**Kick-off: folding octocopter, 1550 mm class**

Survey firms that map quarries and building sites want an electric octocopter that lifts a heavy camera and travels upright in a van. We plan to build 150 a year.

What it must do:
- Opposite motors stand 1550 mm apart.
- It carries 6 kg, up to 250 mm high, on four M4 screws on a 155 mm square under the hub.
- It flies for 12 minutes with that payload, on 44.4 V and 2.7 kW in hover. Customers' chargers take 22.2 V six-cell packs.
- Take-off mass stays under 25 kg, the limit of our customers' operating class.
- Full thrust is at least 1.8 times the take-off weight, for gusts.
- If one drive fails, it must still be able to land.
- It finds its way by satellite and compass.
- Folded, it stands on its own landing gear in a bay 850 mm square and 1200 mm high.
- One person makes it ready to fly in five minutes, without tools.
- It survives a landing at three times its weight.
- It works in dry, dusty weather from 0 to 40 °C.

Cost: parts and labour under 6,000 euros, without packs and camera. Tooling for the whole aircraft may cost 30,000 euros at most.

We are a small aircraft workshop with machining, sheet metal, printing, routing and electronics assembly. Outside firms cast, forge, mould, extrude, laminate, coat and wind coils for us, and the usual trade suppliers deliver stock parts within days.

**Design reasoning**

**What eight rotors on this circle can lift**

With opposite motors 1550 mm apart, neighbouring rotor axes are 2 x 775 x sin 22.5° = 593 mm apart. I take propellers of 554 mm, which leaves 39 mm between tips. My mass budget is 14.7 kg ready to fly, but a piece-by-piece estimate comes nearer 16.5 kg. I therefore size everything for 22.5 kg with payload, or 221 N.

Each rotor must hold about 28 N in hover, and 50 N for the gust margin. I expect the blades to give 27 N at 3,750 rpm and 0.75 N m, and 58 N at 5,500 rpm and 1.6 N m. The structure is sized for 60 N a rotor.

Hover takes 8 x 0.75 N m x 393 rad/s = 2.36 kW at the shafts, so the drives must be 87% efficient to stay at 2.7 kW. Twelve minutes at that power is 540 Wh. Two 12 Ah packs in series hold 533 Wh and would be flat; two of 16 Ah hold 710 Wh.

The motors drive directly. A small fast motor with a belt would be lighter, but it adds eight reductions to wear in dust. A bought stator wound for 150 rpm/V gives 0.9 N m continuously and 1.6 N m at peak. At 5,500 rpm its back-EMF is 37 V, which 44.4 V can overcome. The shaft runs in two 698 bearings, and an end screw clamps their inner rings and a spacer together.

**Which way the arms fold**

Sideways folding fails on room. The pivots are only 155 mm apart, the arms reach 572 mm beyond them, and box, motor and propeller together are over 110 mm high, so the arms would pile up. Removable arms need eight power connectors made and broken at every flight. Arms that fold upwards put thrust on the lock: 60 N x 572 mm = 34 N m, or 1.2 kN at a lock 28 mm from the pivot.

So the arms fold down by 85°, on pivots 25 mm below the tubes' axis. Thrust then presses two ears of the arm socket against the fork's wall, up to 36 mm above the pivot, with about 950 N. The lock only stops the arm from drooping: roughly 5 N m of weight, or 180 N.

Two sprung bolts lock each arm, and pinching two red buttons frees it. The spring gives about 6 N at rest and 17 N pressed. The bolts snap into a second seat when the arm is down. A disc spring presses the hinge on two friction washers: 2 x 0.3 x 1.2 kN x 5 mm = 3.6 N m, to slow an arm that is let go. Lifting an arm against weight and friction takes about 15 N at the motor.

This fold sets the landing gear's height. A folded arm reaches 645 mm below the tubes' axis. I put that axis 780 mm above ground, so 135 mm stays clear. The blades must fold too, or they would strike the ground or one another; each turns on a 5 mm shoulder screw and parks inboard. On every arm a foam holder grips the tips.

**Stiff arms, affordable hub**

The arm tube is 35 x 33 mm carbon with I = 15,450 mm⁴. At 60 N it bends about 2 mm and tilts the motor 0.3°; stress at the socket's mouth is 60 x 528 x 17.5 / 15,450 = 36 MPa. With about 0.84 kg at the motor it rings near 30 Hz, well below the rotors' 62 to 92 Hz. A 25 x 23 mm tube would bend over 5 mm. Aluminium at 35 mm would bend 2.8 mm and add 0.5 kg over eight arms.

Each arm loads the two hub plates as a couple: 60 N x 613 mm / 57 mm = 645 N in each plate's plane. Here cost decides the material. Aluminium sheet of 2 mm has E x t = 138 kN/mm, against 135 for 3 mm carbon plate, and is cheaper to buy and cut. It is about 16% heavier and has less than half the bending stiffness, which I accept because forks and standoffs support it.

The packs lie on top, 56 mm either side of the centre; below they would take the payload's room. The compass stands on a mast 226 mm above the top plate, away from the main currents.

**What 150 a year allows**

The arm fittings come to 1,200 of each a year. Several casting dies would use up the tooling money, so forks, sockets, motor boxes and tees are milled from 6061-T6. Cutter radii shape their pockets, and screws across narrow slits close the clamps. Plates and panels are laser-cut, round parts are turned, and tubes are bought cut to length.

The tooling money goes to the blades: 1,200 of each hand, twisted and thin, too slow to mill. Two moulds make them in PA6-GF30. A blade of about 25 g pulls 1.03 kN at 5,500 rpm, or 13 MPa on average across its eye and about three times that at the bore.

**Leads, assembly and repair**

Every arm has its own 40 A fuse and a 60 A controller limited to 30 A, so a short costs one rotor. Nothing common to all arms can trip. Two power leads and a signal lead make a slack loop in the hub, pass through the fork's window under the lock spring, and run inside the tube to the controller in the motor box.

Gear, bottom plate, power board and flight controller go together first, then the eight finished arms, standoffs and side panels. The top plate is completed on the bench and screwed on, and its three plugs are pushed in through a hatch under the packs. A controller drops out of its box with the floor, by four screws, but its supply leads run unbroken to a plug in the hub. Changing it, or a whole arm, means lifting the top plate, with 40 screws.

**Check against the brief**

- Wheelbase 1550 mm: met, at 2 x 775 mm.
- Payload: met for the 155 mm M4 pattern and for height, with 307 mm free above the cross brace for the 250 mm asked. That brace runs under the centre, so a camera looking straight down must sit ahead of it or behind it; how far that shifts the balance, and what must move to restore it, is still to be worked out. Lifting 6 kg is to be tested.
- 12 minutes, and 2.7 kW at 44.4 V: to be tested. At 22.5 kg hover may take some 3% more power. That asks for drives 2.36 x 1.03 / 2.7 = 90% efficient. One must be run at 221 / 8 = 27.6 N, and if eight would take over 2.7 kW, weight must come off before release.
- Customers' chargers: met, as both packs are 22.2 V six-cell ones and are charged off the aircraft.
- Under 25 kg: met on the estimate, at 22.5 kg, though about 12% over my own empty-mass budget.
- Thrust 1.8 times weight: 464 / 221 = 2.1 by calculation; to be tested.
- One drive lost: of the three rotors left of that hand, the one opposite the dead arm gives 30 N and the others 40 N each; of the other hand, the two beside the dead arm give 38 N each and the far two 17 N each. That carries the weight of about 220 N without tilt or yaw, at 1.1 N m at most. The stator bears only 0.9 N m continuously, so the time it has before it overheats must be calculated. Landing so is to be tested. The packs are in series, so losing one pack stops everything. The manual must therefore forbid flying over people, and we have yet to ask customers whether they can clear their building sites.
- Satellite and compass: fitted; interference to be tested.
- Folded size: met while the blades stay parked, at 742 mm across and 1,054 mm high in a bay of 850 and 1,200 mm. A folded arm's propeller has its centre 195 mm above ground and its blades reach 277 mm from there, so with little but friction to stop them they could swing down to the ground. Eight holders, one on each arm, keep them parked.
- Five minutes without tools: no step needs a tool once the payload is screwed on; time to be tested.
- Landing at three times weight: shared evenly by four legs, it bends them to about 72 MPa with the braces ignored, and each arm's lock bears 3 x 180 = 540 N. Locks, clamps, bonds and uneven landings are to be tested.
- Dust and 0 to 40 °C: to be tested. The motors and boxes are vented, so the bearings are ordered as 698-2RS, with a rubber seal on each side.
- Cost and tooling: not costed. Sheet plates, stock tubes, machined fittings and only two moulds serve both, but parts, labour and moulds must be priced against the two limits before release.

The blade's neck worries me most. Lift alone would bend it to about 80 MPa at full thrust, before centrifugal pull relieves it, so it needs a spin test for fatigue before any flight. If it cracks, the neck must be made thicker than its present 4.4 mm. The lock's play lets a parked arm droop 2 to 3 mm at the motor, until thrust seats it. There is no stop button; the radio's motor stop and the pack plugs cut the drives.

We can't release the aircraft until it has passed the tests named above.

design.py (build123d, millimetres) builds the pieces and their assembly, and ends with product, the parts list, where each made piece names the folder of its shop programs. Its other words: bodies: what moves as one, the first standing still; joins: how the copies of a body hold; joints: a tree, each at 0 in the pose drawn; stops: copies that meet at the end of a range; springs: their two ends; cables: drawn only; order: each copy with the way it comes from, and how far; show: about six seconds of the product at work; carries: the load of its use; yearly: how many are made in a year; spec: the ratings, loads, sizes and flows of such a product; drives: what moves each axis; tools: tool points with their payload; balances: it walks, flies, swims or balances; tolerances: datums, sizes and fits that matter, by piece. Part 1 of 3:

FILE: design.py
"""Folding octocopter, 1550 mm wheelbase, with two packs on the hub and a tall landing gear."""
from math import acos, asin, atan2, cos, degrees, hypot, pi, radians, sin, tan

from build123d import *


# ---------------------------------------------------------------- layout
ARMS = 8
ARM_STEP = 360 / ARMS
FIRST_ARM = ARM_STEP / 2
ROTOR_R = 775                       # centre to motor axis
ARM_Z = 780                         # ground to the arm tubes' axis; heights in the hub count from there
TUBE_PLAY, SEAT_PLAY = 0.1, 0.05    # a tube in its clamp, a pilot in its seat
LEAD_IN = 0.5
SLIT = 1.2
M3, M3_CORE, M3_CLEAR = 3, 2.5, 3.4
M4, M4_CORE, M4_CLEAR = 4, 3.3, 4.5
M5 = 5

# ---------------------------------------------------------------- hub
PLATE_T = 2
HUB_FLOOR, HUB_ROOF = -33, 22       # the plates' inner faces
HUB_GAP = HUB_ROOF - HUB_FLOOR
HUB_TOP, HUB_UNDER = HUB_ROOF + PLATE_T, HUB_FLOOR - PLATE_T
HUB_APOTHEM = 187
NOSE_R, NOSE_W, NOSE_ROOT_W = 210, 38, 62
PLATE_CORNER = 4
PANEL_R, PANEL_W, PANEL_T, PANEL_H = 182, 89, 1.5, HUB_GAP - 0.3
TAB_W, TAB_AT, TAB_H, TAB_PLAY, TAB_RELIEF = 12, 22, PLATE_T - 0.2, 0.3, 1.1
PANEL_PORT_D, PANEL_PORT_X = 11, -7                     # passes a JST GH plug
STANDOFF_R, STANDOFF_D, STANDOFF_TAP, STANDOFF_DRILL = 173, 6, 9, 11.5
PAYLOAD_PITCH = 155
PRESS_NUTS = {M3: (4.2, 5.6, 1.5), M4: (6.4, 8.7, 2)}   # broaching nuts: hole, across and height of the body
PRESS_NUT_SHANK = 1.5
GROMMET_D, GROMMET_BORE, GROMMET_LIP_D, GROMMET_LIP = 12, 8, 15, 1.5        # split: it goes round a lead whose plug has passed the hole
GPS_LEAD_AT, WHIP_AT = (48, 135), (-80, -120)
PAYLOAD_LEAD_AT = (-95, 0)
HATCH_L, HATCH_W, HATCH_CORNER = 160, 76, 8             # under the packs; a hand reaches the plugs and the straps through it
LID_T, LID_LAP, LID_EAR_W, LID_SCREW_Y = 1.5, 5.5, 20, 48

# ---------------------------------------------------------------- folding joint (origin on the pivot)
PIVOT_R, PIVOT_DROP, PIVOT_D = 203, 25, 6
FOLD = 85
FORK_W, FORK_REAR_W, FORK_GAP = 55, 46, 43.4
FORK_BACK, FORK_WALL_BACK, FORK_WALL, FORK_FRONT = -51, -32, -27.5, 7
FORK_LOW, FORK_HIGH = HUB_FLOOR + PIVOT_DROP, HUB_ROOF + PIVOT_DROP
FORK_FLANGE, FORK_RECESS_R, FORK_NOTCH_W = 6, 6.5, 25
FORK_BROW_R, FORK_CHIN_R = 14, 6
FORK_SCREWS = [(x, y) for x in (-46, -36) for y in (-18, 18)]
WINDOW_W, WINDOW_H, WINDOW_Z, WINDOW_R = 30, 28, 19, 5.5    # cable way
LOCK_AT = (-8, 27)
LOCK_SWING, LOCK_ANGLE = hypot(*LOCK_AT), degrees(atan2(LOCK_AT[1], LOCK_AT[0]))
STEM_D, STEM_PLAY, COLLAR_D, COLLAR_PLAY, LOCK_SLOT = 8, 0.06, 16, 0.2, 9
FOLDED_ANGLE = LOCK_ANGLE + FOLD - degrees(COLLAR_PLAY / 2 / LOCK_SWING)       # the collars' second seat
LOCK_TRAVEL = 5
STOP_PLACE, LOCK_POSITION = 0.05, 0.05      # from the pivot: wall and ear ends, plus or minus, and the zone for the lock's bores
GUIDE_D, GUIDE_L = 10, 8            # PTFE-lined bush 8 x 10 x 8 round each stem
RELIEF_D, RELIEF_W = 3, 1.2         # at the end of the bolt's thread
BUTTON_D, BUTTON_H, BUTTON_WELL_D, BUTTON_WELL = 15, 8, 16, 1.5
BUTTON_CUP_D, BUTTON_CUP = 10.6, 4  # the button passes over the bush
COLLAR_T, COLLAR_LEAD, SPIGOT_D, SPIGOT_L = 4.6, 1, 9.6, 2.5      # the spigot seats the spring
STEM_L, STUD_L = (FORK_W - FORK_GAP) / 2 - BUTTON_WELL + LOCK_TRAVEL + BUTTON_CUP, BUTTON_H - BUTTON_CUP
SPRING_D, SPRING_WIRE, SPRING_COILS, SPRING_FREE = 12, 1, 6, 40
SPRING_FITTED = FORK_GAP - 2 * COLLAR_T
SOCKET_W, BARREL_D = 41, 42
SOCKET_BLOCK, SOCKET_END, SOCKET_SEAT, SOCKET_FLOOR = 10, 44, 4, 1
EAR_T, HEEL_R, HEEL_TOP, HEEL_BACK, EAR_ROOT_R = 3, 7, 6.5, -8, 4.5
HORN_R, HORN_ANGLE, HORN_TOP, HORN_GAP = 26.5, 224, -9, 25      # each ear's horn ends the fold on a collar, pressed or not
HEEL_BEVEL, HEEL_BEVEL_L = 3, 25    # the leads bend over it when the arm is folded
EAR_R, EAR_GAP = PIVOT_DROP + SOCKET_W / 2, SOCKET_W - 2 * EAR_T
LUG_W, LUG_BLEND, SOCKET_LUG_END = 16, 5.5, -5
SOCKET_PINCH = [(27, -0.8), (38, -0.8)]
SAW_D = 40                          # the slitting saw leaves its arc at the end of each slit
SOCKET_SAW_AT, SOCKET_BORE = (26, -11.5), 32
# The pivot is a friction hinge: its nut is drawn up until a disc spring presses the cheeks on two washers with 1.2 kN. That brakes
# the arm with 3.5 to 4.5 N m, against 5 from its weight when level, so one that is let go stops short of the horns
SHIM_D, SHIM_BORE, SHIM_T = 2 * HEEL_R, 6.2, (FORK_GAP - SOCKET_W) / 2
DISC_D, DISC_FITTED, NUT_WASHER_T = 12.5, 1.05, 1
SHOULDER_SCREWS = {6: (M5, 9.5, 3.9, 2, 10, 4.5, 3), 5: (M4, 8, 3.1, 1.5, 9, 4, 2.5)}      # thread, its length, undercut and its width, head and its height, key
PLATE_NOTCH_W = 45                  # the horns pass through the bottom plate

# ---------------------------------------------------------------- arm tube and motor box (origin under the motor, on the tube's axis)
TUBE_D, TUBE_WALL, TUBE_L = 35, 1, 510
CROSS_AT, CROSS_D = 20, M3_CLEAR    # cross screws, from each end of the tube
BOX_IN, BOX_OUT, BOX_W, BOX_TOP, BOX_LOW, BOX_CORNER = -60, 34, 48, 23, -24, 3
BOX_WALL, BOX_END_WALL, BOX_ROOF, BOX_BOSS, BOX_POCKET_R = 2, 4, 3, 9, 5.5
BOX_SEAT = PIVOT_R + SOCKET_SEAT + TUBE_L - ROTOR_R
COLLAR_END, COLLAR_LUG_LOW = -91, -30
BOX_PINCH, BOX_EAR_W = [(-87, -25.8), (-76, -25.8)], 8
BOX_VENT_AT, BOX_VENT_L, BOX_VENT_W = (3, -15), 18, 2
BOX_SAW_AT, BOX_BORE, BOX_BORE_END = (-80.5, -35), 28, -50
FLOOR_SCREWS = [(x, y) for x in (BOX_IN + 4, BOX_OUT - 4) for y in (-20, 20)]
FLOOR_TAP, FLOOR_DRILL = 8, 11
FLOOR_T, FLOOR_IN, LIP_END, LIP_CORNER = 2, BOX_IN + 0.5, 50, 4
LIP_SLOTS, LIP_SLOT_W, LIP_SLOT_L, LIP_PITCH, LIP_SLOT_X = 4, 3.5, 9, 7, 42
LIP_HOLE_D, LIP_HOLE_Y = 2.5, 18
ESC_L, ESC_W, ESC_H, ESC_X, ESC_PAD_T = 56, 32, 15, -6, 0.5
ESC_SCREWS = [(ESC_X - 20, 0), (ESC_X + 20, 0)]
PHASE_X, PHASE_PITCH, PHASE_SLOT_W, PHASE_SLOT_L = -24.5, 4, 8, 16
ESC_PHASE_X = 17                    # far from the slot, so that the leads let the floor come away
BULLET_D, BULLET_BODY_D, BULLET_H, BULLET_PITCH = 3.5, 5.2, 7, 8      # 3.5 mm bullet connectors in their sleeves
BULLET_Z = BOX_LOW + ESC_PAD_T + ESC_H + BULLET_H

# ---------------------------------------------------------------- motor (origin on the box's roof)
MOTOR_D, MOTOR_H = 70, 43
MOTOR_PCD, PILOT_D, PILOT_H = 32, 22, 1.5
BASE_D, BASE_H, BASE_FLOOR, BASE_BOSS_D, BASE_RIM_D = 64, 7, 2.5, 40, 58
BASE_VENTS, BASE_VENT_W, BASE_VENT_Z = 24, 5, 3
STATOR_D, STATOR_BORE, STATOR_Z, STATOR_H, STATOR_SLOTS, STATOR_SHOULDER_D = 62, 24, 13, 15, 24, 27
COIL_IN, COIL_OUT, COIL_OVER = 18, 28.5, 3.5
BEARING_BORE, BEARING_D, BEARING_W, BEARING_LAND_D = 8, 19, 6, 16.5       # bearing 698
BEARING_SEAT_D, JOURNAL_D = BEARING_D - 0.01, BEARING_BORE - 0.01        # M6 seat; the g5 journal slides in by hand
LOW_BEARING_Z, TOWER_H = 4, 32
MAGNETS, MAGNET_IN, MAGNET_Z = 28, 31.4, 11
RING_BORE, RING_Z, RING_TOP = 66.8, 8, 33
CAP_LOW, CAP_BORE_D, CAP_HUB_Z, CAP_HUB_D, CAP_CEILING, CAP_RIM_Z, CAP_FLAT_D = 29, 64, 33.5, 26, 39, 41, 32
CAP_PRESS, CAP_VENTS, CAP_VENT_D, CAP_VENT_Z = 0.1, 12, 3, 36.4
SHAFT_SEAT_D, SHAFT_PRESS, SHAFT_HEAD_D, SHAFT_HEAD_H, SHAFT_TAP, SHAFT_DRILL = 10, 0.03, 12, 2.5, 9, 12.5
END_WASHER_D, END_WASHER_T = 11, 1.5
# The end screw clamps both inner rings and the spacer against the shaft's shoulder; the spacer is as long as the land between the outer rings
RING_SPACER_L = TOWER_H - LOW_BEARING_Z - 2 * BEARING_W
RING_PLACE = 0.02                   # plus or minus, on each shoulder of the land and on the spacer's length
RING_SPACER_BORE, RING_SPACER_BELLY = BEARING_BORE + 0.2, BEARING_LAND_D - 0.8       # its belly keeps it in line until the shaft is in
SHAFT_END = LOW_BEARING_Z + 0.3
GLUE_GAP = 0.06

# ---------------------------------------------------------------- propeller (origin on the bell's top)
PROP_PCD, BLADE_PIVOT = 19, 22
BAR_W, SADDLE_H, SADDLE_D, POST_W, SADDLE_BLEND = 20, 11, 29, 8, 6.5
PILOT_DEPTH, COVER_T = 3, 2.5
ROOT_D, ROOT_T, ROOT_EDGE = 20, 8, 1.1                  # a blade pulls 1.03 kN at 5,500 rpm: 39 MPa at the bore of its eye, 18 in hover
BLADE_PIN_D, BUSH_D, BUSH_PRESS = 5, 10, 0.04           # a bronze bush 5 x 10 x 8 in the eye
ROOT_SHIM_D, ROOT_SHIM_T = 18, 0.5  # the blade screw draws the cover down until root and washers have no play
BLADE_SHOULDER, SADDLE_WEB = 14, 4.5                    # shoulder and undercut end inside the web, so the nut has full thread
NUT_POCKET_W, NUT_POCKET_L = 7.2, 12                    # the pocket keeps the M4 lock nut from turning
GATE_FLAT = ROOT_D / 2 - 0.3        # where the gate is trimmed off the root
POST_H = ROOT_T + 2 * ROOT_SHIM_T
BLADE_Z = SADDLE_H + POST_H / 2
# From the pivot, leading edge, trailing edge, pitch, thickness, thickness at the edges, camber.
# A rotor lifts 27 N at 3,750 rpm and 0.75 N m, and 58 N at 5,500 rpm and 1.6 N m
BLADE_ROWS = [(5.2, 8.4, -8.4, 0, 4.4, 4.2, 0), (12, 9.6, -10, 1, 4.4, 4, 0), (21, 11, -13, 7, 4.4, 2.8, 0.2), (36, 15, -24, 15, 4, 1.3, 0.9),
              (55, 18, -32, 19, 3.8, 0.9, 1.6), (80, 17.5, -30, 16.5, 3.4, 0.9, 1.7), (115, 15.5, -24.5, 13.5, 2.9, 0.9, 1.4),
              (160, 12.5, -18.5, 10.5, 2.3, 0.9, 1), (210, 9.5, -12.5, 8.5, 1.8, 0.9, 0.6), (255, 7, -7, 7, 1.3, 0.9, 0.3)]
BLADE_L = BLADE_ROWS[-1][0]
BLADE_TOE = 3.7                     # parked blades lean together
BLADE_SWING = (212.8, 209.4)        # until the leading or the trailing edge meets the saddle's post
HOLDER_R, HOLDER_T, HOLDERS = 550, 15, ARMS
HOLDER_LOW, HOLDER_HIGH, HOLDER_FOOT_W, HOLDER_HEAD_W, HOLDER_HEAD_R = -17, 110, 66, 47, 20
HOLDER_BORE, HOLDER_MOUTH, HOLDER_SLOT_W, HOLDER_SLOT_H, HOLDER_CORNER = 33.8, 28, 38, 9, 2.2
HOLDER_SLOT_Z = BOX_TOP + MOTOR_H + BLADE_Z
HOLDER_RUN = HOLDER_R - HOLDER_T / 2 - PIVOT_R - SOCKET_END
HOLDER_OFF = 90                     # slid so far inboard, it is clear of the turning blades

# ---------------------------------------------------------------- landing gear
LEG_D, LEG_WALL, LEG_L, LEG_SPLAY, LEG_Y = 18, 1, 700, 8, 100
SKID_X, SKID_L, SLEEVE_D, SLEEVE_WALL, SLEEVE_L = 228, 490, 32, 7.5, 135
SKID_Z = SLEEVE_D / 2
TEE_D, TEE_SEAT, TEE_END, TEE_SCREW_Z = 22, 21, 44, 12.5
TEE_SLIT, TEE_SLIT_Z = 2.5, 17.5
CROSS_L = 298
BRACE_L = 2 * (LEG_Y - TEE_SEAT)
BRACE_X = CROSS_L / 2 + TEE_SEAT
BRACE_UP = (SKID_X - BRACE_X) / sin(radians(LEG_SPLAY))
LEG_RUN = (ARM_Z + HUB_UNDER - SKID_Z) / cos(radians(LEG_SPLAY))     # skid's axis to the hub, along the leg
LEG_X = SKID_X - LEG_RUN * sin(radians(LEG_SPLAY))
LEG_SEAT = TEE_SEAT + LEG_L - LEG_RUN
LEG_FLANGE_D, LEG_FLANGE_LOW, LEG_PCD = 38, -9, 30
LEG_BARREL_D, LEG_BARREL_LOW, LEG_BORE = 23, -62, 14
LEG_LUG_W, LEG_LUG_X, LEG_LUG_TOP, LEG_LUG_R, LEG_LUG_BLEND = 12, 20, -49, 5.5, 6.5
LEG_PINCH, LEG_SAW_AT = (16, -56), (25, -44)

# ---------------------------------------------------------------- packs and mast
PACK_L, PACK_W, PACK_H, PACK_X, PACK_CORNER, GRIP_T = 195, 70, 70, 56, 6, 2
GRIP_L, GRIP_W, GRIP_Y = 42, 58, 69
STRAP_W, STRAP_T, STRAP_Y, STRAP_SLOT_W = 20, 1.5, 55, 3.5
STRAP_SLOTS = [(x + s * (PACK_W + STRAP_T) / 2, y) for x in (-PACK_X, PACK_X) for s in (-1, 1) for y in (-STRAP_Y, STRAP_Y)]
QS8_AT = [(33, -130), (-15, -130)]                      # QS8 panel sockets; they come off with the top plate
QS8_L, QS8_W, QS8_PITCH, QS8_PROUD, QS8_DEPTH, QS8_GRIP, QS8_PLUG_H = 26, 13, 13, 2.5, 12, 10, 25
QS8_SCREWS, QS8_FLANGE_L, QS8_FLANGE_T = 36, 44, 5
MAST_Y, MAST_D, MAST_WALL, MAST_L = 150, 5, 1, 220
MAST_FLANGE_D, MAST_FLANGE_T, MAST_BOSS_D, MAST_BOSS_H, MAST_PCD = 26, 3, 10, 16, 18
PUCK_D, PUCK_H = 58, 24
MAST_TOP = HUB_TOP + 2 * MAST_FLANGE_T + MAST_L
LAMP_W, LAMP_H, LAMP_T = 28, 32, 10
RADIO_W, RADIO_H, RADIO_T = 44, 34, 5

# ---------------------------------------------------------------- electronics in the hub
BOARD_APOTHEM, BOARD_T, BOARD_POST_R, BOARD_HOLE = 76, 2, 52, 3.2
SPACER_H, POST_L, POST_TAP = 6, 25, 11
BOARD_Z = HUB_FLOOR + SPACER_H
BOARD_TOP = BOARD_Z + BOARD_T
INLET_AT, INLET_PIN_D, INLET_HOLE, INLET_H, INLET_PLUG_H = (39, 0), 7, 7.2, 14, 16       # QS8 board socket, under the hatch
BOARD_5V_AT, PAYLOAD_OUTLET_AT = (0, 46), (-40, 0)
XT60_W, XT60_H, XT60_L, XT60_NOSE, XT60_PITCH, XT60_PLUG_L = 15.6, 8.2, 16, 8, 7.2, 12      # XT60 outlets
OUTLET_PINS_R, OUTLET_PIN_HOLE = BOARD_APOTHEM - 15, 2.7
TRAY_T, TRAY_W, TRAY_LOBE_D, DAMPER_T = PLATE_T, 50, 12, 3
TRAY_Z = BOARD_TOP + POST_L
FC_W, FC_L, FC_H, FC_PORTS, FC_PITCH = 46, 72, 14, 8, 7.5
FC_Z = TRAY_Z + TRAY_T + DAMPER_T
SERVO_PLUG = (2.6, 7.7, 12, 6)      # three ways at 2.54 pitch: across, high, long, and how deep it goes in
GH_PLUG, SIGNAL_KEY = (4.15, 8.75, 5.7, 4), 0.8         # JST GH, six ways, latching
ARM_PORT, RECEIVER_PORT = [4, 5, 8, 9, 10, 13, 1, 2], 12
METER_PORT, BUZZER_PORT, GPS_PORT, SUPPLY_PORT, RADIO_PORT, LAMP_PORT = GH_PORTS = 0, 3, 6, 7, 11, 14
SERVO_PORTS = sorted([*ARM_PORT, RECEIVER_PORT])
PLUG_GRIP = 0.04                    # plugs are this much wider than their sockets
METER_AT, METER_W, METER_L, METER_H = (0, -81), 54, 26, 20      # under the top plate
RECEIVER_AT, RECEIVER_L, RECEIVER_W, RECEIVER_H = (-125, 0), 36, 22, 10
BUZZER_AT, BUZZER_D, BUZZER_H = (118, 0), 24, 9

LOW = (Align.CENTER, Align.CENTER, Align.MIN)
HIGH = (Align.CENTER, Align.CENTER, Align.MAX)


def polar(r, angle, side=0):
    """The point r out along a ray, and side to the left of it."""
    a = radians(angle)
    return r * cos(a) - side * sin(a), r * sin(a) + side * cos(a)


def circle_of(d, count, start=0):
    return [polar(d / 2, start + k * 360 / count) for k in range(count)]


ARM_ANGLES = [FIRST_ARM + k * ARM_STEP for k in range(ARMS)]
SIDE_ANGLES = [k * ARM_STEP for k in range(ARMS)]
FORK_HOLES = [polar(PIVOT_R + x, a, y) for a in ARM_ANGLES for x, y in FORK_SCREWS]
STANDOFFS = circle_of(2 * STANDOFF_R, ARMS)
BOARD_POSTS = circle_of(2 * BOARD_POST_R, 4, 45)
INLET_PINS = circle_of(QS8_PITCH, 2, 90)
LEG_HOLES = [(sx * LEG_X + x, sy * LEG_Y + y) for sx in (1, -1) for sy in (1, -1) for x, y in circle_of(LEG_PCD, 4, 45)]
PAYLOAD_HOLES = [(sx * PAYLOAD_PITCH / 2, sy * PAYLOAD_PITCH / 2) for sx in (1, -1) for sy in (1, -1)]
MAST_SCREWS = circle_of(MAST_PCD, 2)
MAST_HOLES = [(x, MAST_Y + y) for x, y in MAST_SCREWS]
QS8_HOLES = [(x + s * QS8_SCREWS / 2, y) for x, y in QS8_AT for s in (1, -1)]
LID_SCREWS = [(0, LID_SCREW_Y), (0, -LID_SCREW_Y)]
MOTOR_SCREWS = circle_of(MOTOR_PCD, 4, 45)
PROP_SCREWS = circle_of(PROP_PCD, 2)
BLADE_PIVOTS = [(0, BLADE_PIVOT), (0, -BLADE_PIVOT)]

# ---------------------------------------------------------------- turned outlines (radius, height)
EDGE = 0.3
BOLT_OUTSIDE = [(SPIGOT_D / 2 - LEAD_IN, -COLLAR_T - SPIGOT_L), (SPIGOT_D / 2, LEAD_IN - COLLAR_T - SPIGOT_L), (SPIGOT_D / 2, -COLLAR_T),
                ((COLLAR_D - COLLAR_PLAY) / 2 - EDGE, -COLLAR_T), ((COLLAR_D - COLLAR_PLAY) / 2, EDGE - COLLAR_T),
                ((COLLAR_D - COLLAR_PLAY) / 2, -COLLAR_LEAD), ((COLLAR_D - COLLAR_PLAY) / 2 - COLLAR_LEAD, 0), ((STEM_D - STEM_PLAY) / 2, 0),
                ((STEM_D - STEM_PLAY) / 2, STEM_L), (M4 / 2, STEM_L), (M4 / 2, STEM_L + STUD_L - LEAD_IN), (M4 / 2 - LEAD_IN, STEM_L + STUD_L)]
BUTTON_OUTSIDE = [(BUTTON_D / 2 - EDGE, 0), (BUTTON_D / 2, EDGE), (BUTTON_D / 2, BUTTON_H - 2), (BUTTON_D / 2 - 2, BUTTON_H)]
BASE_OUTSIDE = [((PILOT_D - SEAT_PLAY) / 2 - EDGE, -PILOT_H), ((PILOT_D - SEAT_PLAY) / 2, EDGE - PILOT_H), ((PILOT_D - SEAT_PLAY) / 2, 0),
                (BASE_D / 2, 0), (BASE_D / 2, BASE_H), (STATOR_SHOULDER_D / 2, BASE_H), (STATOR_SHOULDER_D / 2, STATOR_Z),
                ((STATOR_BORE - GLUE_GAP) / 2, STATOR_Z), ((STATOR_BORE - GLUE_GAP) / 2, TOWER_H - LEAD_IN), ((STATOR_BORE - GLUE_GAP) / 2 - LEAD_IN, TOWER_H)]
BASE_INSIDE = [(BEARING_SEAT_D / 2 + EDGE, TOWER_H), (BEARING_SEAT_D / 2, TOWER_H - EDGE), (BEARING_SEAT_D / 2, TOWER_H - BEARING_W),
               (BEARING_LAND_D / 2, TOWER_H - BEARING_W), (BEARING_LAND_D / 2, LOW_BEARING_Z + BEARING_W),
               (BEARING_SEAT_D / 2, LOW_BEARING_Z + BEARING_W), (BEARING_SEAT_D / 2, EDGE - PILOT_H), (BEARING_SEAT_D / 2 + EDGE, -PILOT_H)]
CAP_OUTSIDE = [((RING_BORE + CAP_PRESS) / 2 - EDGE, CAP_LOW), ((RING_BORE + CAP_PRESS) / 2, CAP_LOW + LEAD_IN), ((RING_BORE + CAP_PRESS) / 2, RING_TOP),
               (MOTOR_D / 2, RING_TOP), (MOTOR_D / 2, CAP_RIM_Z - 1), (MOTOR_D / 2 - 1, CAP_RIM_Z), (CAP_FLAT_D / 2, MOTOR_H)]
CAP_INSIDE = [(SHAFT_SEAT_D / 2 + LEAD_IN, MOTOR_H), (SHAFT_SEAT_D / 2, MOTOR_H - LEAD_IN), (SHAFT_SEAT_D / 2, CAP_HUB_Z),
              (CAP_BORE_D / 2, CAP_HUB_Z), (CAP_BORE_D / 2, CAP_LOW)]
RING_OUTSIDE = [(MOTOR_D / 2 - EDGE, RING_Z), (MOTOR_D / 2, RING_Z + EDGE), (MOTOR_D / 2, RING_TOP)]
RING_INSIDE = [(RING_BORE / 2 + LEAD_IN, RING_TOP), (RING_BORE / 2, RING_TOP - LEAD_IN), (RING_BORE / 2, RING_Z)]
SHAFT_OUTSIDE = [(JOURNAL_D / 2 - LEAD_IN, SHAFT_END), (JOURNAL_D / 2, SHAFT_END + LEAD_IN), (JOURNAL_D / 2, TOWER_H),
                 ((SHAFT_SEAT_D + SHAFT_PRESS) / 2 - EDGE, TOWER_H), ((SHAFT_SEAT_D + SHAFT_PRESS) / 2, TOWER_H + LEAD_IN),
                 ((SHAFT_SEAT_D + SHAFT_PRESS) / 2, MOTOR_H), ((SHAFT_HEAD_D - SEAT_PLAY) / 2, MOTOR_H),
                 ((SHAFT_HEAD_D - SEAT_PLAY) / 2, MOTOR_H + SHAFT_HEAD_H - LEAD_IN), ((SHAFT_HEAD_D - SEAT_PLAY) / 2 - LEAD_IN, MOTOR_H + SHAFT_HEAD_H)]
RING_SPACER_OUTSIDE = [(END_WASHER_D / 2, 0), (END_WASHER_D / 2, 4), (RING_SPACER_BELLY / 2, 7), (RING_SPACER_BELLY / 2, RING_SPACER_L - 7),
                       (END_WASHER_D / 2, RING_SPACER_L - 4), (END_WASHER_D / 2, RING_SPACER_L)]
MAST_END_OUTSIDE = [(MAST_FLANGE_D / 2, 0), (MAST_FLANGE_D / 2, MAST_FLANGE_T), (MAST_BOSS_D / 2, MAST_FLANGE_T),
                    (MAST_BOSS_D / 2, MAST_BOSS_H - 1), (MAST_BOSS_D / 2 - 1, MAST_BOSS_H)]


def rod_outside(length):
    r = STANDOFF_D / 2
    return [(r - EDGE, 0), (r, EDGE), (r, length - EDGE), (r - EDGE, length)]


# ================================================================ shared sketches and tools
def half_section(points):
    with BuildSketch(Plane.XZ) as s:
        Polygon(*points, align=None)
    return s.sketch


def bored(outside, d):
    """An outline with a plain hole right through it."""
    return [*outside, (d / 2, outside[-1][1]), (d / 2, outside[0][1])]


def blind_tap(major, core, thread, drilled):
    """A tapped hole along +z from the origin, with the drill's point under it."""
    point = core / 2 / tan(radians(59))
    with BuildPart() as hole:
        revolve(half_section([(0, 0), (major / 2, 0), (major / 2, thread), (core / 2, thread), (core / 2, drilled), (0, drilled + point)]), Axis.Z)
    return hole.part


def seat(d, depth, plane):
    """A tube's seat with its lead-in, sunk along the plane's normal."""
    r = (d + TUBE_PLAY) / 2
    with BuildPart() as hole:
        revolve(half_section([(0, 0), (r + LEAD_IN, 0), (r, LEAD_IN), (r, depth), (0, depth)]), Axis.Z)
    return plane.location * hole.part


def barrel(plane, axis_z, lug_low):
    """The section of an arm clamp: a ring with three flats, and the pinch lug under it."""
    with BuildSketch(plane) as s:
        with Locations((0, axis_z)):
            Circle(BARREL_D / 2)
            Rectangle(SOCKET_W, SOCKET_W, mode=Mode.INTERSECT)
            Rectangle(LUG_W, axis_z - lug_low, align=(Align.CENTER, Align.MAX))
        fillet([v for v in s.vertices() if abs(abs(v.X) - LUG_W / 2) < 0.01 and v.Y > lug_low + 1], LUG_BLEND)
    return s.sketch


def saw_cut(start, end, d, plane=Plane.XZ):
    """What a slitting saw sweeps between two places of its arbor."""
    with BuildSketch(plane) as s:
        SlotCenterPoint(((start[0] + end[0]) / 2, (start[1] + end[1]) / 2), end, d)
    return s.sketch


def pinch_holes(places, width):
    """Clear on the -y side of the slit, tapped on the other."""
    with BuildPart() as holes:
        with BuildSketch(Plane.XZ):
            with Locations(*places):
                Circle(M3_CLEAR / 2)
        extrude(amount=width / 2)
        with BuildSketch(Plane.XZ):
            with Locations(*places):
                Circle(M3 / 2)
        extrude(amount=-width / 2)
    return holes.part


def keyed(plane, w, h, key):
    """A plug's section: two corners are cut off, so that it goes in one way only."""
    with BuildSketch(plane) as s:
        Rectangle(w, h)
        chamfer(s.vertices().group_by(Axis.X)[-1], key)
    return s.sketch


def tube(d, wall, length):
    with BuildPart() as p:
        with BuildSketch():
            Circle(d / 2)
            Circle(d / 2 - wall, mode=Mode.SUBTRACT)
        extrude(amount=length)
    return p.part


def bush(bore, d, length):
    with BuildPart() as p:
        add(tube(d, (d - bore) / 2, length))
        chamfer(p.edges().filter_by(GeomType.CIRCLE), EDGE)
    return p.part


def pad(w, length, t, corner):
    with BuildPart() as p:
        with BuildSketch():
            RectangleRounded(w, length, corner)
        extrude(amount=t)
    return p.part


def case(w, length, h, corner, edge):
    with BuildPart() as p:
        with BuildSketch():
            RectangleRounded(w, length, corner)
        extrude(amount=h)
        chamfer(p.edges().group_by(Axis.Z)[-1], edge)
    return p.part


# ================================================================ hub
def hub_edge(side):
    """How far out along an arm the octagon's edge lies, so far to its side."""
    return (HUB_APOTHEM - abs(side) * sin(radians(FIRST_ARM))) / cos(radians(FIRST_ARM))


def hub_plate(corner):
    """What both plates share: the outline, the fork and standoff holes, and the panels' slots."""
    with BuildSketch() as s:
        Polygon(*[polar(r, a, side) for a in ARM_ANGLES for r, side in corner], align=None)
        fillet(s.vertices(), PLATE_CORNER)
        with Locations(*FORK_HOLES, *STANDOFFS):
            Circle(M3_CLEAR / 2, mode=Mode.SUBTRACT)
        with PolarLocations(PANEL_R - PANEL_T / 2, ARMS):
            with Locations((0, TAB_AT), (0, -TAB_AT)):
                SlotCenterToCenter(TAB_W + TAB_PLAY, PANEL_T + TAB_PLAY, rotation=90, mode=Mode.SUBTRACT)
    return s.sketch


def make_top_plate(nut_hole=PRESS_NUTS[M3][0]):
    root = NOSE_ROOT_W / 2
    with BuildPart() as p:
        extrude(hub_plate([(hub_edge(root), -root), (NOSE_R, -NOSE_W / 2), (NOSE_R, NOSE_W / 2), (hub_edge(root), root)]), PLATE_T)
        with BuildSketch():
            with Locations(*STRAP_SLOTS):
                SlotOverall(STRAP_W + 1, STRAP_SLOT_W, rotation=90)
            with Locations(*QS8_AT):
                RectangleRounded(QS8_L + 0.4, QS8_W + 0.4, 1.7)
            with Locations(*MAST_HOLES, *QS8_HOLES):
                Circle(M3_CLEAR / 2)
            with Locations(GPS_LEAD_AT):
                Circle(GROMMET_D / 2)
            RectangleRounded(HATCH_L, HATCH_W, HATCH_CORNER)
            with Locations(*LID_SCREWS):
                Circle(nut_hole / 2)
        extrude(amount=PLATE_T, mode=Mode.SUBTRACT)
    return p.part


# The cover bears no load; it is of phenolic laminate, which keeps metal away from the packs' soft pouches
def make_hatch_cover():
    with BuildPart() as p:
        with BuildSketch() as s:
            RectangleRounded(HATCH_L + 2 * LID_LAP, HATCH_W + 2 * LID_LAP, HATCH_CORNER)
            RectangleRounded(LID_EAR_W, 2 * LID_SCREW_Y + LID_EAR_W, HATCH_CORNER)
            fillet([v for v in s.vertices() if abs(v.X) < LID_EAR_W and abs(v.Y) < LID_SCREW_Y], PLATE_CORNER)
            with Locations(*LID_SCREWS):
                Circle(M3_CLEAR / 2, mode=Mode.SUBTRACT)
        extrude(amount=LID_T)
    return p.part


def make_bottom_plate(nut_hole=PRESS_NUTS[M4][0]):
    half, notch = PLATE_NOTCH_W / 2, PIVOT_R + FORK_WALL
    with BuildPart() as p:
        extrude(hub_plate([(hub_edge(half), -half), (notch, -half), (notch, half), (hub_edge(half), half)]), PLATE_T)
        with BuildSketch():
            with Locations(*LEG_HOLES, *BOARD_POSTS):
                Circle(M3_CLEAR / 2)
            with Locations(*PAYLOAD_HOLES):
                Circle(nut_hole / 2)
            with Locations(WHIP_AT, PAYLOAD_LEAD_AT):
                Circle(GROMMET_D / 2)
        extrude(amount=PLATE_T, mode=Mode.SUBTRACT)
    return p.part


def panel_outline():
    with BuildSketch() as s:
        Rectangle(PANEL_W, PANEL_H)
        with Locations((TAB_AT, 0), (-TAB_AT, 0)):
            Rectangle(TAB_W, PANEL_H + 2 * TAB_H)
        # reliefs at the tabs' roots let the shoulders seat on the plates
        with Locations(*[(x + e * (TAB_W / 2 + TAB_RELIEF), y * PANEL_H / 2) for x in (TAB_AT, -TAB_AT) for e in (1, -1) for y in (1, -1)]):
            Circle(TAB_RELIEF, mode=Mode.SUBTRACT)
    return s.sketch


def make_side_panel():
    with BuildPart() as p:
        extrude(panel_outline(), PANEL_T)
    return p.part


def make_port_panel():
    with BuildPart() as p:
        extrude(panel_outline(), PANEL_T)
        with Locations((PANEL_PORT_X, 0, PANEL_T)):
            Hole(PANEL_PORT_D / 2)
    return p.part


def make_standoff():
    with BuildPart() as p:
        revolve(half_section(bored(rod_outside(HUB_GAP), 0)), Axis.Z)
        with Locations(Location(), Location((0, 0, HUB_GAP), (180, 0, 0))):
            add(blind_tap(M3, M3_CORE, STANDOFF_TAP, STANDOFF_DRILL), mode=Mode.SUBTRACT)
    return p.part


def make_grommet():
    r, lip, bore = GROMMET_D / 2, GROMMET_LIP_D / 2, GROMMET_BORE / 2
    with BuildPart() as p:
        revolve(half_section([(bore, -GROMMET_LIP), (lip - 1, -GROMMET_LIP), (lip, 0), (r, 0), (r, PLATE_T), (lip, PLATE_T),
                              (lip - 1, PLATE_T + GROMMET_LIP), (bore, PLATE_T + GROMMET_LIP)]), Axis.Z)
    return p.part


# ================================================================ folding joint
def make_fork():
    with BuildPart() as p:
        with BuildSketch(Plane.XZ) as side:
            with Locations((FORK_BACK, FORK_LOW)):
                Rectangle(FORK_FRONT - FORK_BACK, HUB_GAP, align=Align.MIN)
            front = side.vertices().group_by(Axis.X)[-1].sort_by(Axis.Y)
            fillet(front[-1], FORK_BROW_R)
            fillet(side.vertices().group_by(Axis.X)[-1].sort_by(Axis.Y)[0], FORK_CHIN_R)
            with Locations((FORK_WALL_BACK, FORK_LOW + HUB_GAP / 2)):
                RectangleRounded(-FORK_BACK, HUB_GAP - 2 * FORK_FLANGE, FORK_RECESS_R, align=(Align.MAX, Align.CENTER), mode=Mode.SUBTRACT)
            with Locations((0, 0)):
                Circle(PIVOT_D / 2, mode=Mode.SUBTRACT)
            with Locations(LOCK_AT):
                Circle(GUIDE_D / 2, mode=Mode.SUBTRACT)
        extrude(amount=FORK_W / 2, both=True)
        with BuildSketch(Plane.XY.offset(FORK_LOW)):
            with Locations((FORK_WALL, 0)):
                Rectangle(FORK_W, FORK_GAP, align=(Align.MIN, Align.CENTER))
            with Locations((FORK_WALL_BACK, FORK_REAR_W / 2 + 5), (FORK_WALL_BACK, -FORK_REAR_W / 2 - 5)):
                Rectangle(FORK_W, 10, align=(Align.MAX, Align.CENTER))
            with Locations((FORK_WALL_BACK - 2, 0)):
                RectangleRounded(FORK_W, FORK_NOTCH_W, FORK_RECESS_R, align=(Align.MAX, Align.CENTER))
            with Locations(*FORK_SCREWS):
                Circle(M3 / 2)
        extrude(amount=HUB_GAP, mode=Mode.SUBTRACT)
        with BuildSketch(Plane.YZ.offset(FORK_WALL_BACK)):
            with Locations((0, WINDOW_Z)):
                RectangleRounded(WINDOW_W, WINDOW_H, WINDOW_R)
        extrude(amount=FORK_WALL - FORK_WALL_BACK, mode=Mode.SUBTRACT)
        for way in (1, -1):
            with BuildSketch(Plane.XZ.offset(way * FORK_W / 2)):
                with Locations(LOCK_AT):
                    Circle(BUTTON_WELL_D / 2)
            extrude(amount=-way * BUTTON_WELL, mode=Mode.SUBTRACT)
    return p.part


def make_arm_socket():
    """Each ear has two seats for a collar, spread and folded. Between them the collar rides on the ear's inner face, and so snaps into either."""
    with BuildPart() as p:
        with BuildSketch(Plane.XZ):
            with BuildLine():
                ear = CenterArc((0, 0), EAR_R, 90, degrees(asin(-FORK_WALL / EAR_R)))
                horn = CenterArc((0, 0), HORN_R, 180, HORN_ANGLE - 180)
                Polyline(ear @ 1, (FORK_WALL, 0), horn @ 0)
                Polyline(horn @ 1, (SOCKET_BLOCK, -HEEL_R), (SOCKET_BLOCK, EAR_R), ear @ 0)
            make_face()
            Circle(PIVOT_D / 2, mode=Mode.SUBTRACT)
            with Locations(LOCK_AT, polar(LOCK_SWING, FOLDED_ANGLE)):
                Circle(COLLAR_D / 2, mode=Mode.SUBTRACT)
            SlotArc(Edge.make_circle(LOCK_SWING, start_angle=LOCK_ANGLE, end_angle=FOLDED_ANGLE), LOCK_SLOT, mode=Mode.SUBTRACT)
        extrude(amount=SOCKET_W / 2, both=True)
        for floor, low, width in ((SOCKET_FLOOR, HEEL_TOP, EAR_GAP), (HEEL_BACK, HORN_TOP, EAR_GAP), (HEEL_BACK, -EAR_R, HORN_GAP)):
            with BuildSketch(Plane.YZ.offset(floor)):
                with Locations((0, low)):
                    RectangleRounded(width, 2 * EAR_R, EAR_ROOT_R, align=(Align.CENTER, Align.MIN))
            extrude(amount=FORK_WALL - floor, mode=Mode.SUBTRACT)
        with BuildSketch(Plane.YZ.offset(HEEL_BACK)):
            with Locations((0, HEEL_TOP + LEAD_IN)):
                SlotCenterToCenter(HEEL_BEVEL_L, 2 * (HEEL_BEVEL + LEAD_IN))
        extrude(amount=HEEL_BEVEL + EDGE, taper=45, mode=Mode.SUBTRACT)
        extrude(barrel(Plane.YZ.offset(SOCKET_BLOCK), PIVOT_DROP, -HEEL_R), SOCKET_END - SOCKET_BLOCK)
        extrude(half_section([(SOCKET_BLOCK, -HEEL_R), (SOCKET_END, -HEEL_R), (SOCKET_END, SOCKET_LUG_END)]), LUG_W, both=True, mode=Mode.SUBTRACT)
        add(seat(TUBE_D, SOCKET_END - SOCKET_SEAT, Plane((SOCKET_END, 0, PIVOT_DROP), z_dir=(-1, 0, 0))), mode=Mode.SUBTRACT)
        with BuildSketch(Plane.YZ.offset(SOCKET_FLOOR)):
            with Locations((0, PIVOT_DROP)):
                Circle(SOCKET_BORE / 2)
        extrude(amount=SOCKET_SEAT, mode=Mode.SUBTRACT)
        extrude(saw_cut((SOCKET_END + SAW_D, SOCKET_SAW_AT[1]), SOCKET_SAW_AT, SAW_D), SLIT / 2, both=True, mode=Mode.SUBTRACT)
        add(pinch_holes(SOCKET_PINCH, LUG_W), mode=Mode.SUBTRACT)
        with Locations((SOCKET_SEAT + CROSS_AT, 0, PIVOT_DROP)):
            Cylinder(M3 / 2, BARREL_D, rotation=(90, 0, 0), mode=Mode.SUBTRACT)
    return p.part


def make_lock_bolt():
    with BuildPart() as p:
        revolve(half_section(bored(BOLT_OUTSIDE, 0)), Axis.Z)
        with Locations((0, 0, STEM_L)):
            add(tube(STEM_D, (STEM_D - RELIEF_D) / 2, RELIEF_W), mode=Mode.SUBTRACT)
    return p.part


def make_lock_button():
    with BuildPart() as p:
        revolve(half_section(bored(BUTTON_OUTSIDE, M4)), Axis.Z)
        Cylinder(BUTTON_CUP_D / 2, BUTTON_CUP, align=LOW, mode=Mode.SUBTRACT)
    return p.part


def make_lock_bush():
    return bush(STEM_D, GUIDE_D, GUIDE_L)


def make_lock_spring():
    return tube(SPRING_D, SPRING_WIRE, SPRING_FITTED)


# ================================================================ arm and motor box
def make_arm_tube():
    with BuildPart() as p:
        add(tube(TUBE_D, TUBE_WALL, TUBE_L))
        with Locations((0, 0, CROSS_AT), (0, 0, TUBE_L - CROSS_AT)):
            Cylinder(CROSS_D / 2, 2 * TUBE_D, rotation=(90, 0, 0), mode=Mode.SUBTRACT)
    return p.part


def make_motor_box():
    inner = BOX_IN + BOX_END_WALL, BOX_OUT - BOX_WALL
    with BuildPart() as p:
        with BuildSketch(Plane.XY.offset(BOX_LOW)) as plan:
            with Locations((BOX_IN, 0)):
                Rectangle(BOX_OUT - BOX_IN, BOX_W, align=(Align.MIN, Align.CENTER))
            fillet(plan.vertices().group_by(Axis.X)[-1], BOX_CORNER)
        extrude(amount=BOX_TOP - BOX_LOW)
        extrude(barrel(Plane.YZ.offset(BOX_IN), 0, BOX_LOW), COLLAR_END - BOX_IN)
        with Locations(*[(x, 0, BOX_LOW) for x, _ in BOX_PINCH]):
            Box(BOX_EAR_W, LUG_W, BOX_LOW - COLLAR_LUG_LOW, align=HIGH)
        with BuildSketch(Plane.XZ):
            with Locations(BOX_VENT_AT):
                SlotOverall(BOX_VENT_L, BOX_VENT_W)
        extrude(amount=BOX_W / 2, both=True, mode=Mode.SUBTRACT)
        with BuildSketch(Plane.XY.offset(BOX_LOW)) as room:
            with Locations((sum(inner) / 2, 0)):
                Rectangle(inner[1] - inner[0], BOX_W - 2 * BOX_WALL)
            chamfer(room.vertices(), BOX_BOSS)
            fillet(room.vertices(), BOX_POCKET_R)
        extrude(amount=BOX_TOP - BOX_ROOF - BOX_LOW, mode=Mode.SUBTRACT)
        add(seat(TUBE_D, BOX_SEAT - COLLAR_END, Plane((COLLAR_END, 0, 0), z_dir=(1, 0, 0))), mode=Mode.SUBTRACT)
        with BuildSketch(Plane.YZ.offset(BOX_SEAT)):
            Circle(BOX_BORE / 2)
        extrude(amount=BOX_BORE_END - BOX_SEAT, mode=Mode.SUBTRACT)
        with BuildSketch(Plane.XY.offset(BOX_TOP)):
            Circle(PILOT_D / 2)
            with Locations(*MOTOR_SCREWS):
                Circle(M3_CLEAR / 2)
            with Locations((PHASE_X, 0)):
                SlotOverall(PHASE_SLOT_L, PHASE_SLOT_W, rotation=90)
        extrude(amount=-BOX_ROOF, mode=Mode.SUBTRACT)
        with Locations((0, 0, BOX_TOP)):
            Cone(PILOT_D / 2, PILOT_D / 2 + LEAD_IN, LEAD_IN, align=HIGH, mode=Mode.SUBTRACT)
        with Locations(*[(x, y, BOX_LOW) for x, y in FLOOR_SCREWS]):
            add(blind_tap(M3, M3_CORE, FLOOR_TAP, FLOOR_DRILL), mode=Mode.SUBTRACT)
        extrude(saw_cut((COLLAR_END - SAW_D, BOX_SAW_AT[1]), BOX_SAW_AT, SAW_D), SLIT / 2, both=True, mode=Mode.SUBTRACT)
        add(pinch_holes(BOX_PINCH, LUG_W), mode=Mode.SUBTRACT)
        with Locations((BOX_SEAT - CROSS_AT, 0, 0)):
            Cylinder(M3 / 2, BARREL_D, rotation=(90, 0, 0), mode=Mode.SUBTRACT)
    return p.part

def make_box_floor():
    with BuildPart() as p:
        with BuildSketch() as s:
            with Locations((FLOOR_IN, 0)):
                Rectangle(LIP_END - FLOOR_IN, BOX_W, align=(Align.MIN, Align.CENTER))
            fillet(s.vertices().group_by(Axis.X)[-1], LIP_CORNER)
            fillet(s.vertices().group_by(Axis.X)[0], 1)
            with Locations(*FLOOR_SCREWS, *ESC_SCREWS):
                Circle(M3_CLEAR / 2, mode=Mode.SUBTRACT)
            with Locations((LIP_SLOT_X, 0)):
                with GridLocations(0, LIP_PITCH, 1, LIP_SLOTS):
                    RectangleRounded(LIP_SLOT_L, LIP_SLOT_W, 1, mode=Mode.SUBTRACT)
                with Locations((0, LIP_HOLE_Y), (0, -LIP_HOLE_Y)):
                    Circle(LIP_HOLE_D / 2, mode=Mode.SUBTRACT)
        extrude(amount=FLOOR_T)
    return p.part


def make_thermal_pad():
    with BuildPart() as p:
        add(pad(ESC_L, ESC_W, ESC_PAD_T, 2))
        with Locations(*[(x - ESC_X, y, ESC_PAD_T) for x, y in ESC_SCREWS]):
            Hole(M4_CLEAR / 2)
    return p.part


def make_phase_bush():
    with BuildPart() as p:
        with BuildSketch():
            SlotOverall(PHASE_SLOT_L, PHASE_SLOT_W, rotation=90)
        extrude(amount=BOX_ROOF + BASE_FLOOR + 1)
        with BuildSketch():
            SlotOverall(PHASE_SLOT_L + 3, PHASE_SLOT_W + 3, rotation=90)
        extrude(amount=-1)
        with BuildSketch():
            SlotOverall(PHASE_SLOT_L - 2, PHASE_SLOT_W - 2, rotation=90)
        extrude(amount=BASE_H, both=True, mode=Mode.SUBTRACT)
    return p.part


def make_speed_controller():
    with BuildPart() as p:
        add(case(ESC_L, ESC_W, ESC_H, 2, 1))
        with Locations((-4, 0, ESC_H)):
            with GridLocations(0, 4, 1, 7):
                Box(32, 2, 3, align=HIGH, mode=Mode.SUBTRACT)
        with Locations((ESC_PHASE_X - ESC_X, 0, ESC_H)):
            with GridLocations(0, BULLET_PITCH, 1, 3):
                Cylinder(BULLET_BODY_D / 2, BULLET_H, align=LOW)
                Cylinder(BULLET_D / 2, BULLET_H, align=LOW, mode=Mode.SUBTRACT)
        with Locations(*[(x - ESC_X, y, 0) for x, y in ESC_SCREWS]):
            Cylinder(M3 / 2, 7, align=LOW, mode=Mode.SUBTRACT)
    return p.part


def make_phase_plug():
    with BuildPart() as p:
        Cylinder(BULLET_BODY_D / 2, BULLET_H, align=LOW)
        Cylinder((BULLET_D + PLUG_GRIP) / 2, BULLET_H - 1, align=HIGH)
        chamfer(p.edges().group_by(Axis.Z)[0] + p.edges().group_by(Axis.Z)[-1], LEAD_IN)
        with BuildSketch():                             # the pin is hollow, and slit into four springs
            Circle(BULLET_D / 2 - 0.7)
            Rectangle(BULLET_BODY_D, 0.4)
            Rectangle(0.4, BULLET_BODY_D)
        extrude(amount=-BULLET_H, mode=Mode.SUBTRACT)
    return p.part


# ================================================================ motor
# Each bell, with its shaft and magnets, is balanced in two planes to grade G6.3 (2 g mm): balancing putty goes into the corner
# of the cap's hollow and onto the ring's free rim under the magnets
def make_motor_base():
    with BuildPart() as p:
        revolve(half_section(BASE_OUTSIDE + BASE_INSIDE), Axis.Z)
        with BuildSketch(Plane.XY.offset(BASE_FLOOR)):
            Circle(BASE_RIM_D / 2)
            Circle(BASE_BOSS_D / 2, mode=Mode.SUBTRACT)
        extrude(amount=BASE_H, mode=Mode.SUBTRACT)
        with Locations((0, 0, BASE_VENT_Z)):
            with PolarLocations(BASE_D / 2, BASE_VENTS):
                Box(BASE_D - BASE_RIM_D + 2, BASE_VENT_W, BASE_H, align=LOW, mode=Mode.SUBTRACT)
        with BuildSketch():
            with Locations(*MOTOR_SCREWS):
                Circle(M3 / 2)
            with Locations((PHASE_X, 0)):
                SlotOverall(PHASE_SLOT_L, PHASE_SLOT_W, rotation=90)
        extrude(amount=BASE_H, mode=Mode.SUBTRACT)
    return p.part


def make_stator():
    with BuildPart() as p:
        with BuildSketch():
            Circle(STATOR_D / 2)
            Circle(COIL_OUT + 0.5, mode=Mode.SUBTRACT)
            with PolarLocations(STATOR_D / 2, STATOR_SLOTS, 180 / STATOR_SLOTS):
                Rectangle(6, 1.6, mode=Mode.SUBTRACT)
            with PolarLocations((COIL_OUT + COIL_IN) / 2, STATOR_SLOTS):
                Rectangle(COIL_OUT - COIL_IN + 3, 2.4)
            Circle(COIL_IN - 0.5)
            Circle(STATOR_BORE / 2, mode=Mode.SUBTRACT)
        extrude(amount=STATOR_H)
        chamfer(p.edges().filter_by(GeomType.CIRCLE).group_by(SortBy.RADIUS)[0], EDGE)
        with BuildSketch(Plane.XY.offset(-COIL_OVER)):
            with PolarLocations(0, STATOR_SLOTS):
                Polygon((COIL_IN, -2), (COIL_OUT, -3.3), (COIL_OUT, 3.3), (COIL_IN, 2), align=None)
        extrude(amount=STATOR_H + 2 * COIL_OVER)
    return p.part


def make_magnet_set():
    outer = (RING_BORE - GLUE_GAP) / 2
    with BuildPart() as p:
        add(tube(2 * outer, outer - MAGNET_IN, CAP_LOW - MAGNET_Z))
        with Locations((0, 0, 1)):                      # a carrier ring spaces the magnets
            with PolarLocations(outer, MAGNETS):
                Box(6, 1.2, CAP_LOW, align=LOW, mode=Mode.SUBTRACT)
    return p.part


def make_rotor_ring():
    with BuildPart() as p:
        revolve(half_section(RING_OUTSIDE + RING_INSIDE), Axis.Z)
    return p.part


def make_bell_cap():
    with BuildPart() as p:
        revolve(half_section(CAP_OUTSIDE + CAP_INSIDE), Axis.Z)
        with BuildSketch(Plane.XY.offset(CAP_HUB_Z)):
            Circle(CAP_BORE_D / 2)
            Circle(CAP_HUB_D / 2, mode=Mode.SUBTRACT)
        extrude(amount=CAP_CEILING - CAP_HUB_Z, mode=Mode.SUBTRACT)
        with Locations(*[(x, y, MOTOR_H) for x, y in PROP_SCREWS]):
            Hole(M3 / 2)
        with Locations((0, 0, CAP_VENT_Z)):
            with PolarLocations(CAP_BORE_D / 2, CAP_VENTS):
                Cylinder(CAP_VENT_D / 2, 10, rotation=(0, 90, 0), mode=Mode.SUBTRACT)
    return p.part


def make_motor_shaft():
    with BuildPart() as p:
        revolve(half_section(bored(SHAFT_OUTSIDE, 0)), Axis.Z)
        with Locations((0, 0, SHAFT_END)):
            add(blind_tap(M4, M4_CORE, SHAFT_TAP, SHAFT_DRILL), mode=Mode.SUBTRACT)
    return p.part


def make_end_washer():
    return tube(END_WASHER_D, (END_WASHER_D - M4_CLEAR) / 2, END_WASHER_T)


def make_bearing_spacer():
    with BuildPart() as p:
        revolve(half_section(bored(RING_SPACER_OUTSIDE, RING_SPACER_BORE)), Axis.Z)
        chamfer(p.edges().filter_by(GeomType.CIRCLE).group_by(SortBy.RADIUS)[0], LEAD_IN)
    return p.part


def make_bearing_inner():
    with BuildPart() as p:
        add(tube(11.5, (11.5 - BEARING_BORE) / 2, BEARING_W))
        chamfer(p.edges().filter_by(GeomType.CIRCLE).group_by(SortBy.RADIUS)[0], EDGE)
    return p.part


def make_bearing_outer():
    with BuildPart() as p:
        add(tube(BEARING_D, (BEARING_D - 11.7) / 2, BEARING_W))
        chamfer(p.edges().filter_by(GeomType.CIRCLE).group_by(SortBy.RADIUS)[-1], EDGE)
    return p.part


# ================================================================ propeller
# Blades are weighed root and tip, and paired within 3 g mm. Each propeller is then balanced on a mandrel in the saddle's pilot,
# by sanding the underside of the heavier blade, and its blades are replaced only as a pair
def prop_bar():
    with BuildSketch() as s:
        SlotCenterToCenter(2 * BLADE_PIVOT, BAR_W, rotation=90)
        Circle(SADDLE_D / 2)
        fillet([v for v in s.vertices() if abs(abs(v.X) - BAR_W / 2) < 0.01 and abs(v.Y) < BAR_W], SADDLE_BLEND)
    return s.sketch


def make_prop_saddle():
    with BuildPart() as p:
        extrude(prop_bar(), SADDLE_H)
        with BuildSketch(Plane.XY.offset(SADDLE_H)):
            SlotCenterToCenter(PROP_PCD, POST_W)
        extrude(amount=POST_H)
        with BuildSketch():
            with Locations(*BLADE_PIVOTS):
                Circle(BLADE_PIN_D / 2)
            with Locations(*PROP_SCREWS):
                Circle(M3_CLEAR / 2)
        extrude(amount=SADDLE_H + POST_H, mode=Mode.SUBTRACT)
        with BuildSketch():
            with Locations(*BLADE_PIVOTS):
                SlotOverall(NUT_POCKET_L, NUT_POCKET_W, rotation=90)
        extrude(amount=SADDLE_H - SADDLE_WEB, mode=Mode.SUBTRACT)
        Cylinder(SHAFT_HEAD_D / 2, PILOT_DEPTH, align=LOW, mode=Mode.SUBTRACT)
        Cone(SHAFT_HEAD_D / 2 + EDGE, SHAFT_HEAD_D / 2, EDGE, align=LOW, mode=Mode.SUBTRACT)
    return p.part


def make_prop_cover(bore=BLADE_PIN_D):
    with BuildPart() as p:
        extrude(prop_bar(), COVER_T)
        with BuildSketch():
            with Locations(*BLADE_PIVOTS):
                Circle(bore / 2)
            with Locations(*PROP_SCREWS):
                Circle(M3_CLEAR / 2)
        extrude(amount=COVER_T, mode=Mode.SUBTRACT)
    return p.part


def aerofoil(row, face):
    """Points along the chord, from the leading edge: the back (face 1), the camber line (0) or the belly (-1)."""
    x, lead, trail, pitch, thick, land, camber = row
    points = []
    for u in (0, 0.08, 0.2, 0.35, 0.55, 0.78, 1):
        y = lead + (trail - lead) * u
        depth = land + (thick - land) * sin(radians(180 * u ** 0.66))
        points.append(Vector(x, y, y * tan(radians(pitch)) + 4 * camber * u * (1 - u) + face * depth / 2))
    return points


def blade_stations(count=29):
    """The rows at even steps along the blade, on curves that never overshoot them."""
    rates = [[(v - u) / (b[0] - a[0]) for u, v in zip(a, b)] for a, b in zip(BLADE_ROWS, BLADE_ROWS[1:])]
    slopes = [rates[0], *([2 * p * q / (p + q) if p * q > 0 else 0 for p, q in zip(a, b)] for a, b in zip(rates, rates[1:])), rates[-1]]
    rows = []
    for i in range(count):
        x = BLADE_ROWS[0][0] + (BLADE_L - BLADE_ROWS[0][0]) * i / (count - 1)
        k = max(j for j, row in enumerate(BLADE_ROWS[:-1]) if row[0] <= x)
        h = BLADE_ROWS[k + 1][0] - BLADE_ROWS[k][0]
        t = (x - BLADE_ROWS[k][0]) / h
        rows.append([(1 + 2 * t) * (1 - t) ** 2 * a + t * (1 - t) ** 2 * h * p + t * t * (3 - 2 * t) * b + t * t * (t - 1) * h * q
                     for a, b, p, q in zip(BLADE_ROWS[k], BLADE_ROWS[k + 1], slopes[k], slopes[k + 1])])
    return rows


def chord_curve(points):
    return Edge.make_spline(points, parameters=list(range(len(points))))


def make_blade_ccw(bore=BUSH_D - BUSH_PRESS):
    sections = []
    for row in blade_stations():
        back, belly = aerofoil(row, 1), aerofoil(row, -1)
        sections.append(Face(Wire([chord_curve(back), Edge.make_line(back[-1], belly[-1]), chord_curve(belly[::-1]), Edge.make_line(belly[0], back[0])])))
    with BuildPart() as p:
        Cylinder(ROOT_D / 2, ROOT_T)
        chamfer(p.edges().filter_by(GeomType.CIRCLE), ROOT_EDGE)
        split(bisect_by=Plane.YZ.offset(-GATE_FLAT))
        Hole(bore / 2)
        loft(sections)
    return p.part


def make_blade_cw():
    with BuildPart() as p:
        add(make_blade_ccw())
        mirror(about=Plane.XZ, mode=Mode.REPLACE)
    return p.part


def make_blade_holder():
    with BuildPart() as p:
        with BuildSketch() as s:
            Polygon((-HOLDER_FOOT_W / 2, HOLDER_LOW), (HOLDER_FOOT_W / 2, HOLDER_LOW), (HOLDER_HEAD_W / 2, HOLDER_HIGH), (-HOLDER_HEAD_W / 2, HOLDER_HIGH), align=None)
            fillet(s.vertices().group_by(Axis.Y)[-1], HOLDER_HEAD_R)
            Circle(HOLDER_BORE / 2, mode=Mode.SUBTRACT)
            Rectangle(HOLDER_MOUTH, TUBE_D, align=(Align.CENTER, Align.MAX), mode=Mode.SUBTRACT)
            fillet(s.vertices().group_by(Axis.Y)[0], 2 * HOLDER_CORNER)
            with Locations((0, HOLDER_SLOT_Z)):
                RectangleRounded(HOLDER_SLOT_W, HOLDER_SLOT_H, HOLDER_CORNER, mode=Mode.SUBTRACT)
        extrude(amount=HOLDER_T)
    return p.part


# ================================================================ landing gear
LEG_FACE = Plane((0, 0, 0), x_dir=(cos(radians(LEG_SPLAY)), 0, -sin(radians(LEG_SPLAY))), z_dir=(sin(radians(LEG_SPLAY)), 0, cos(radians(LEG_SPLAY))))
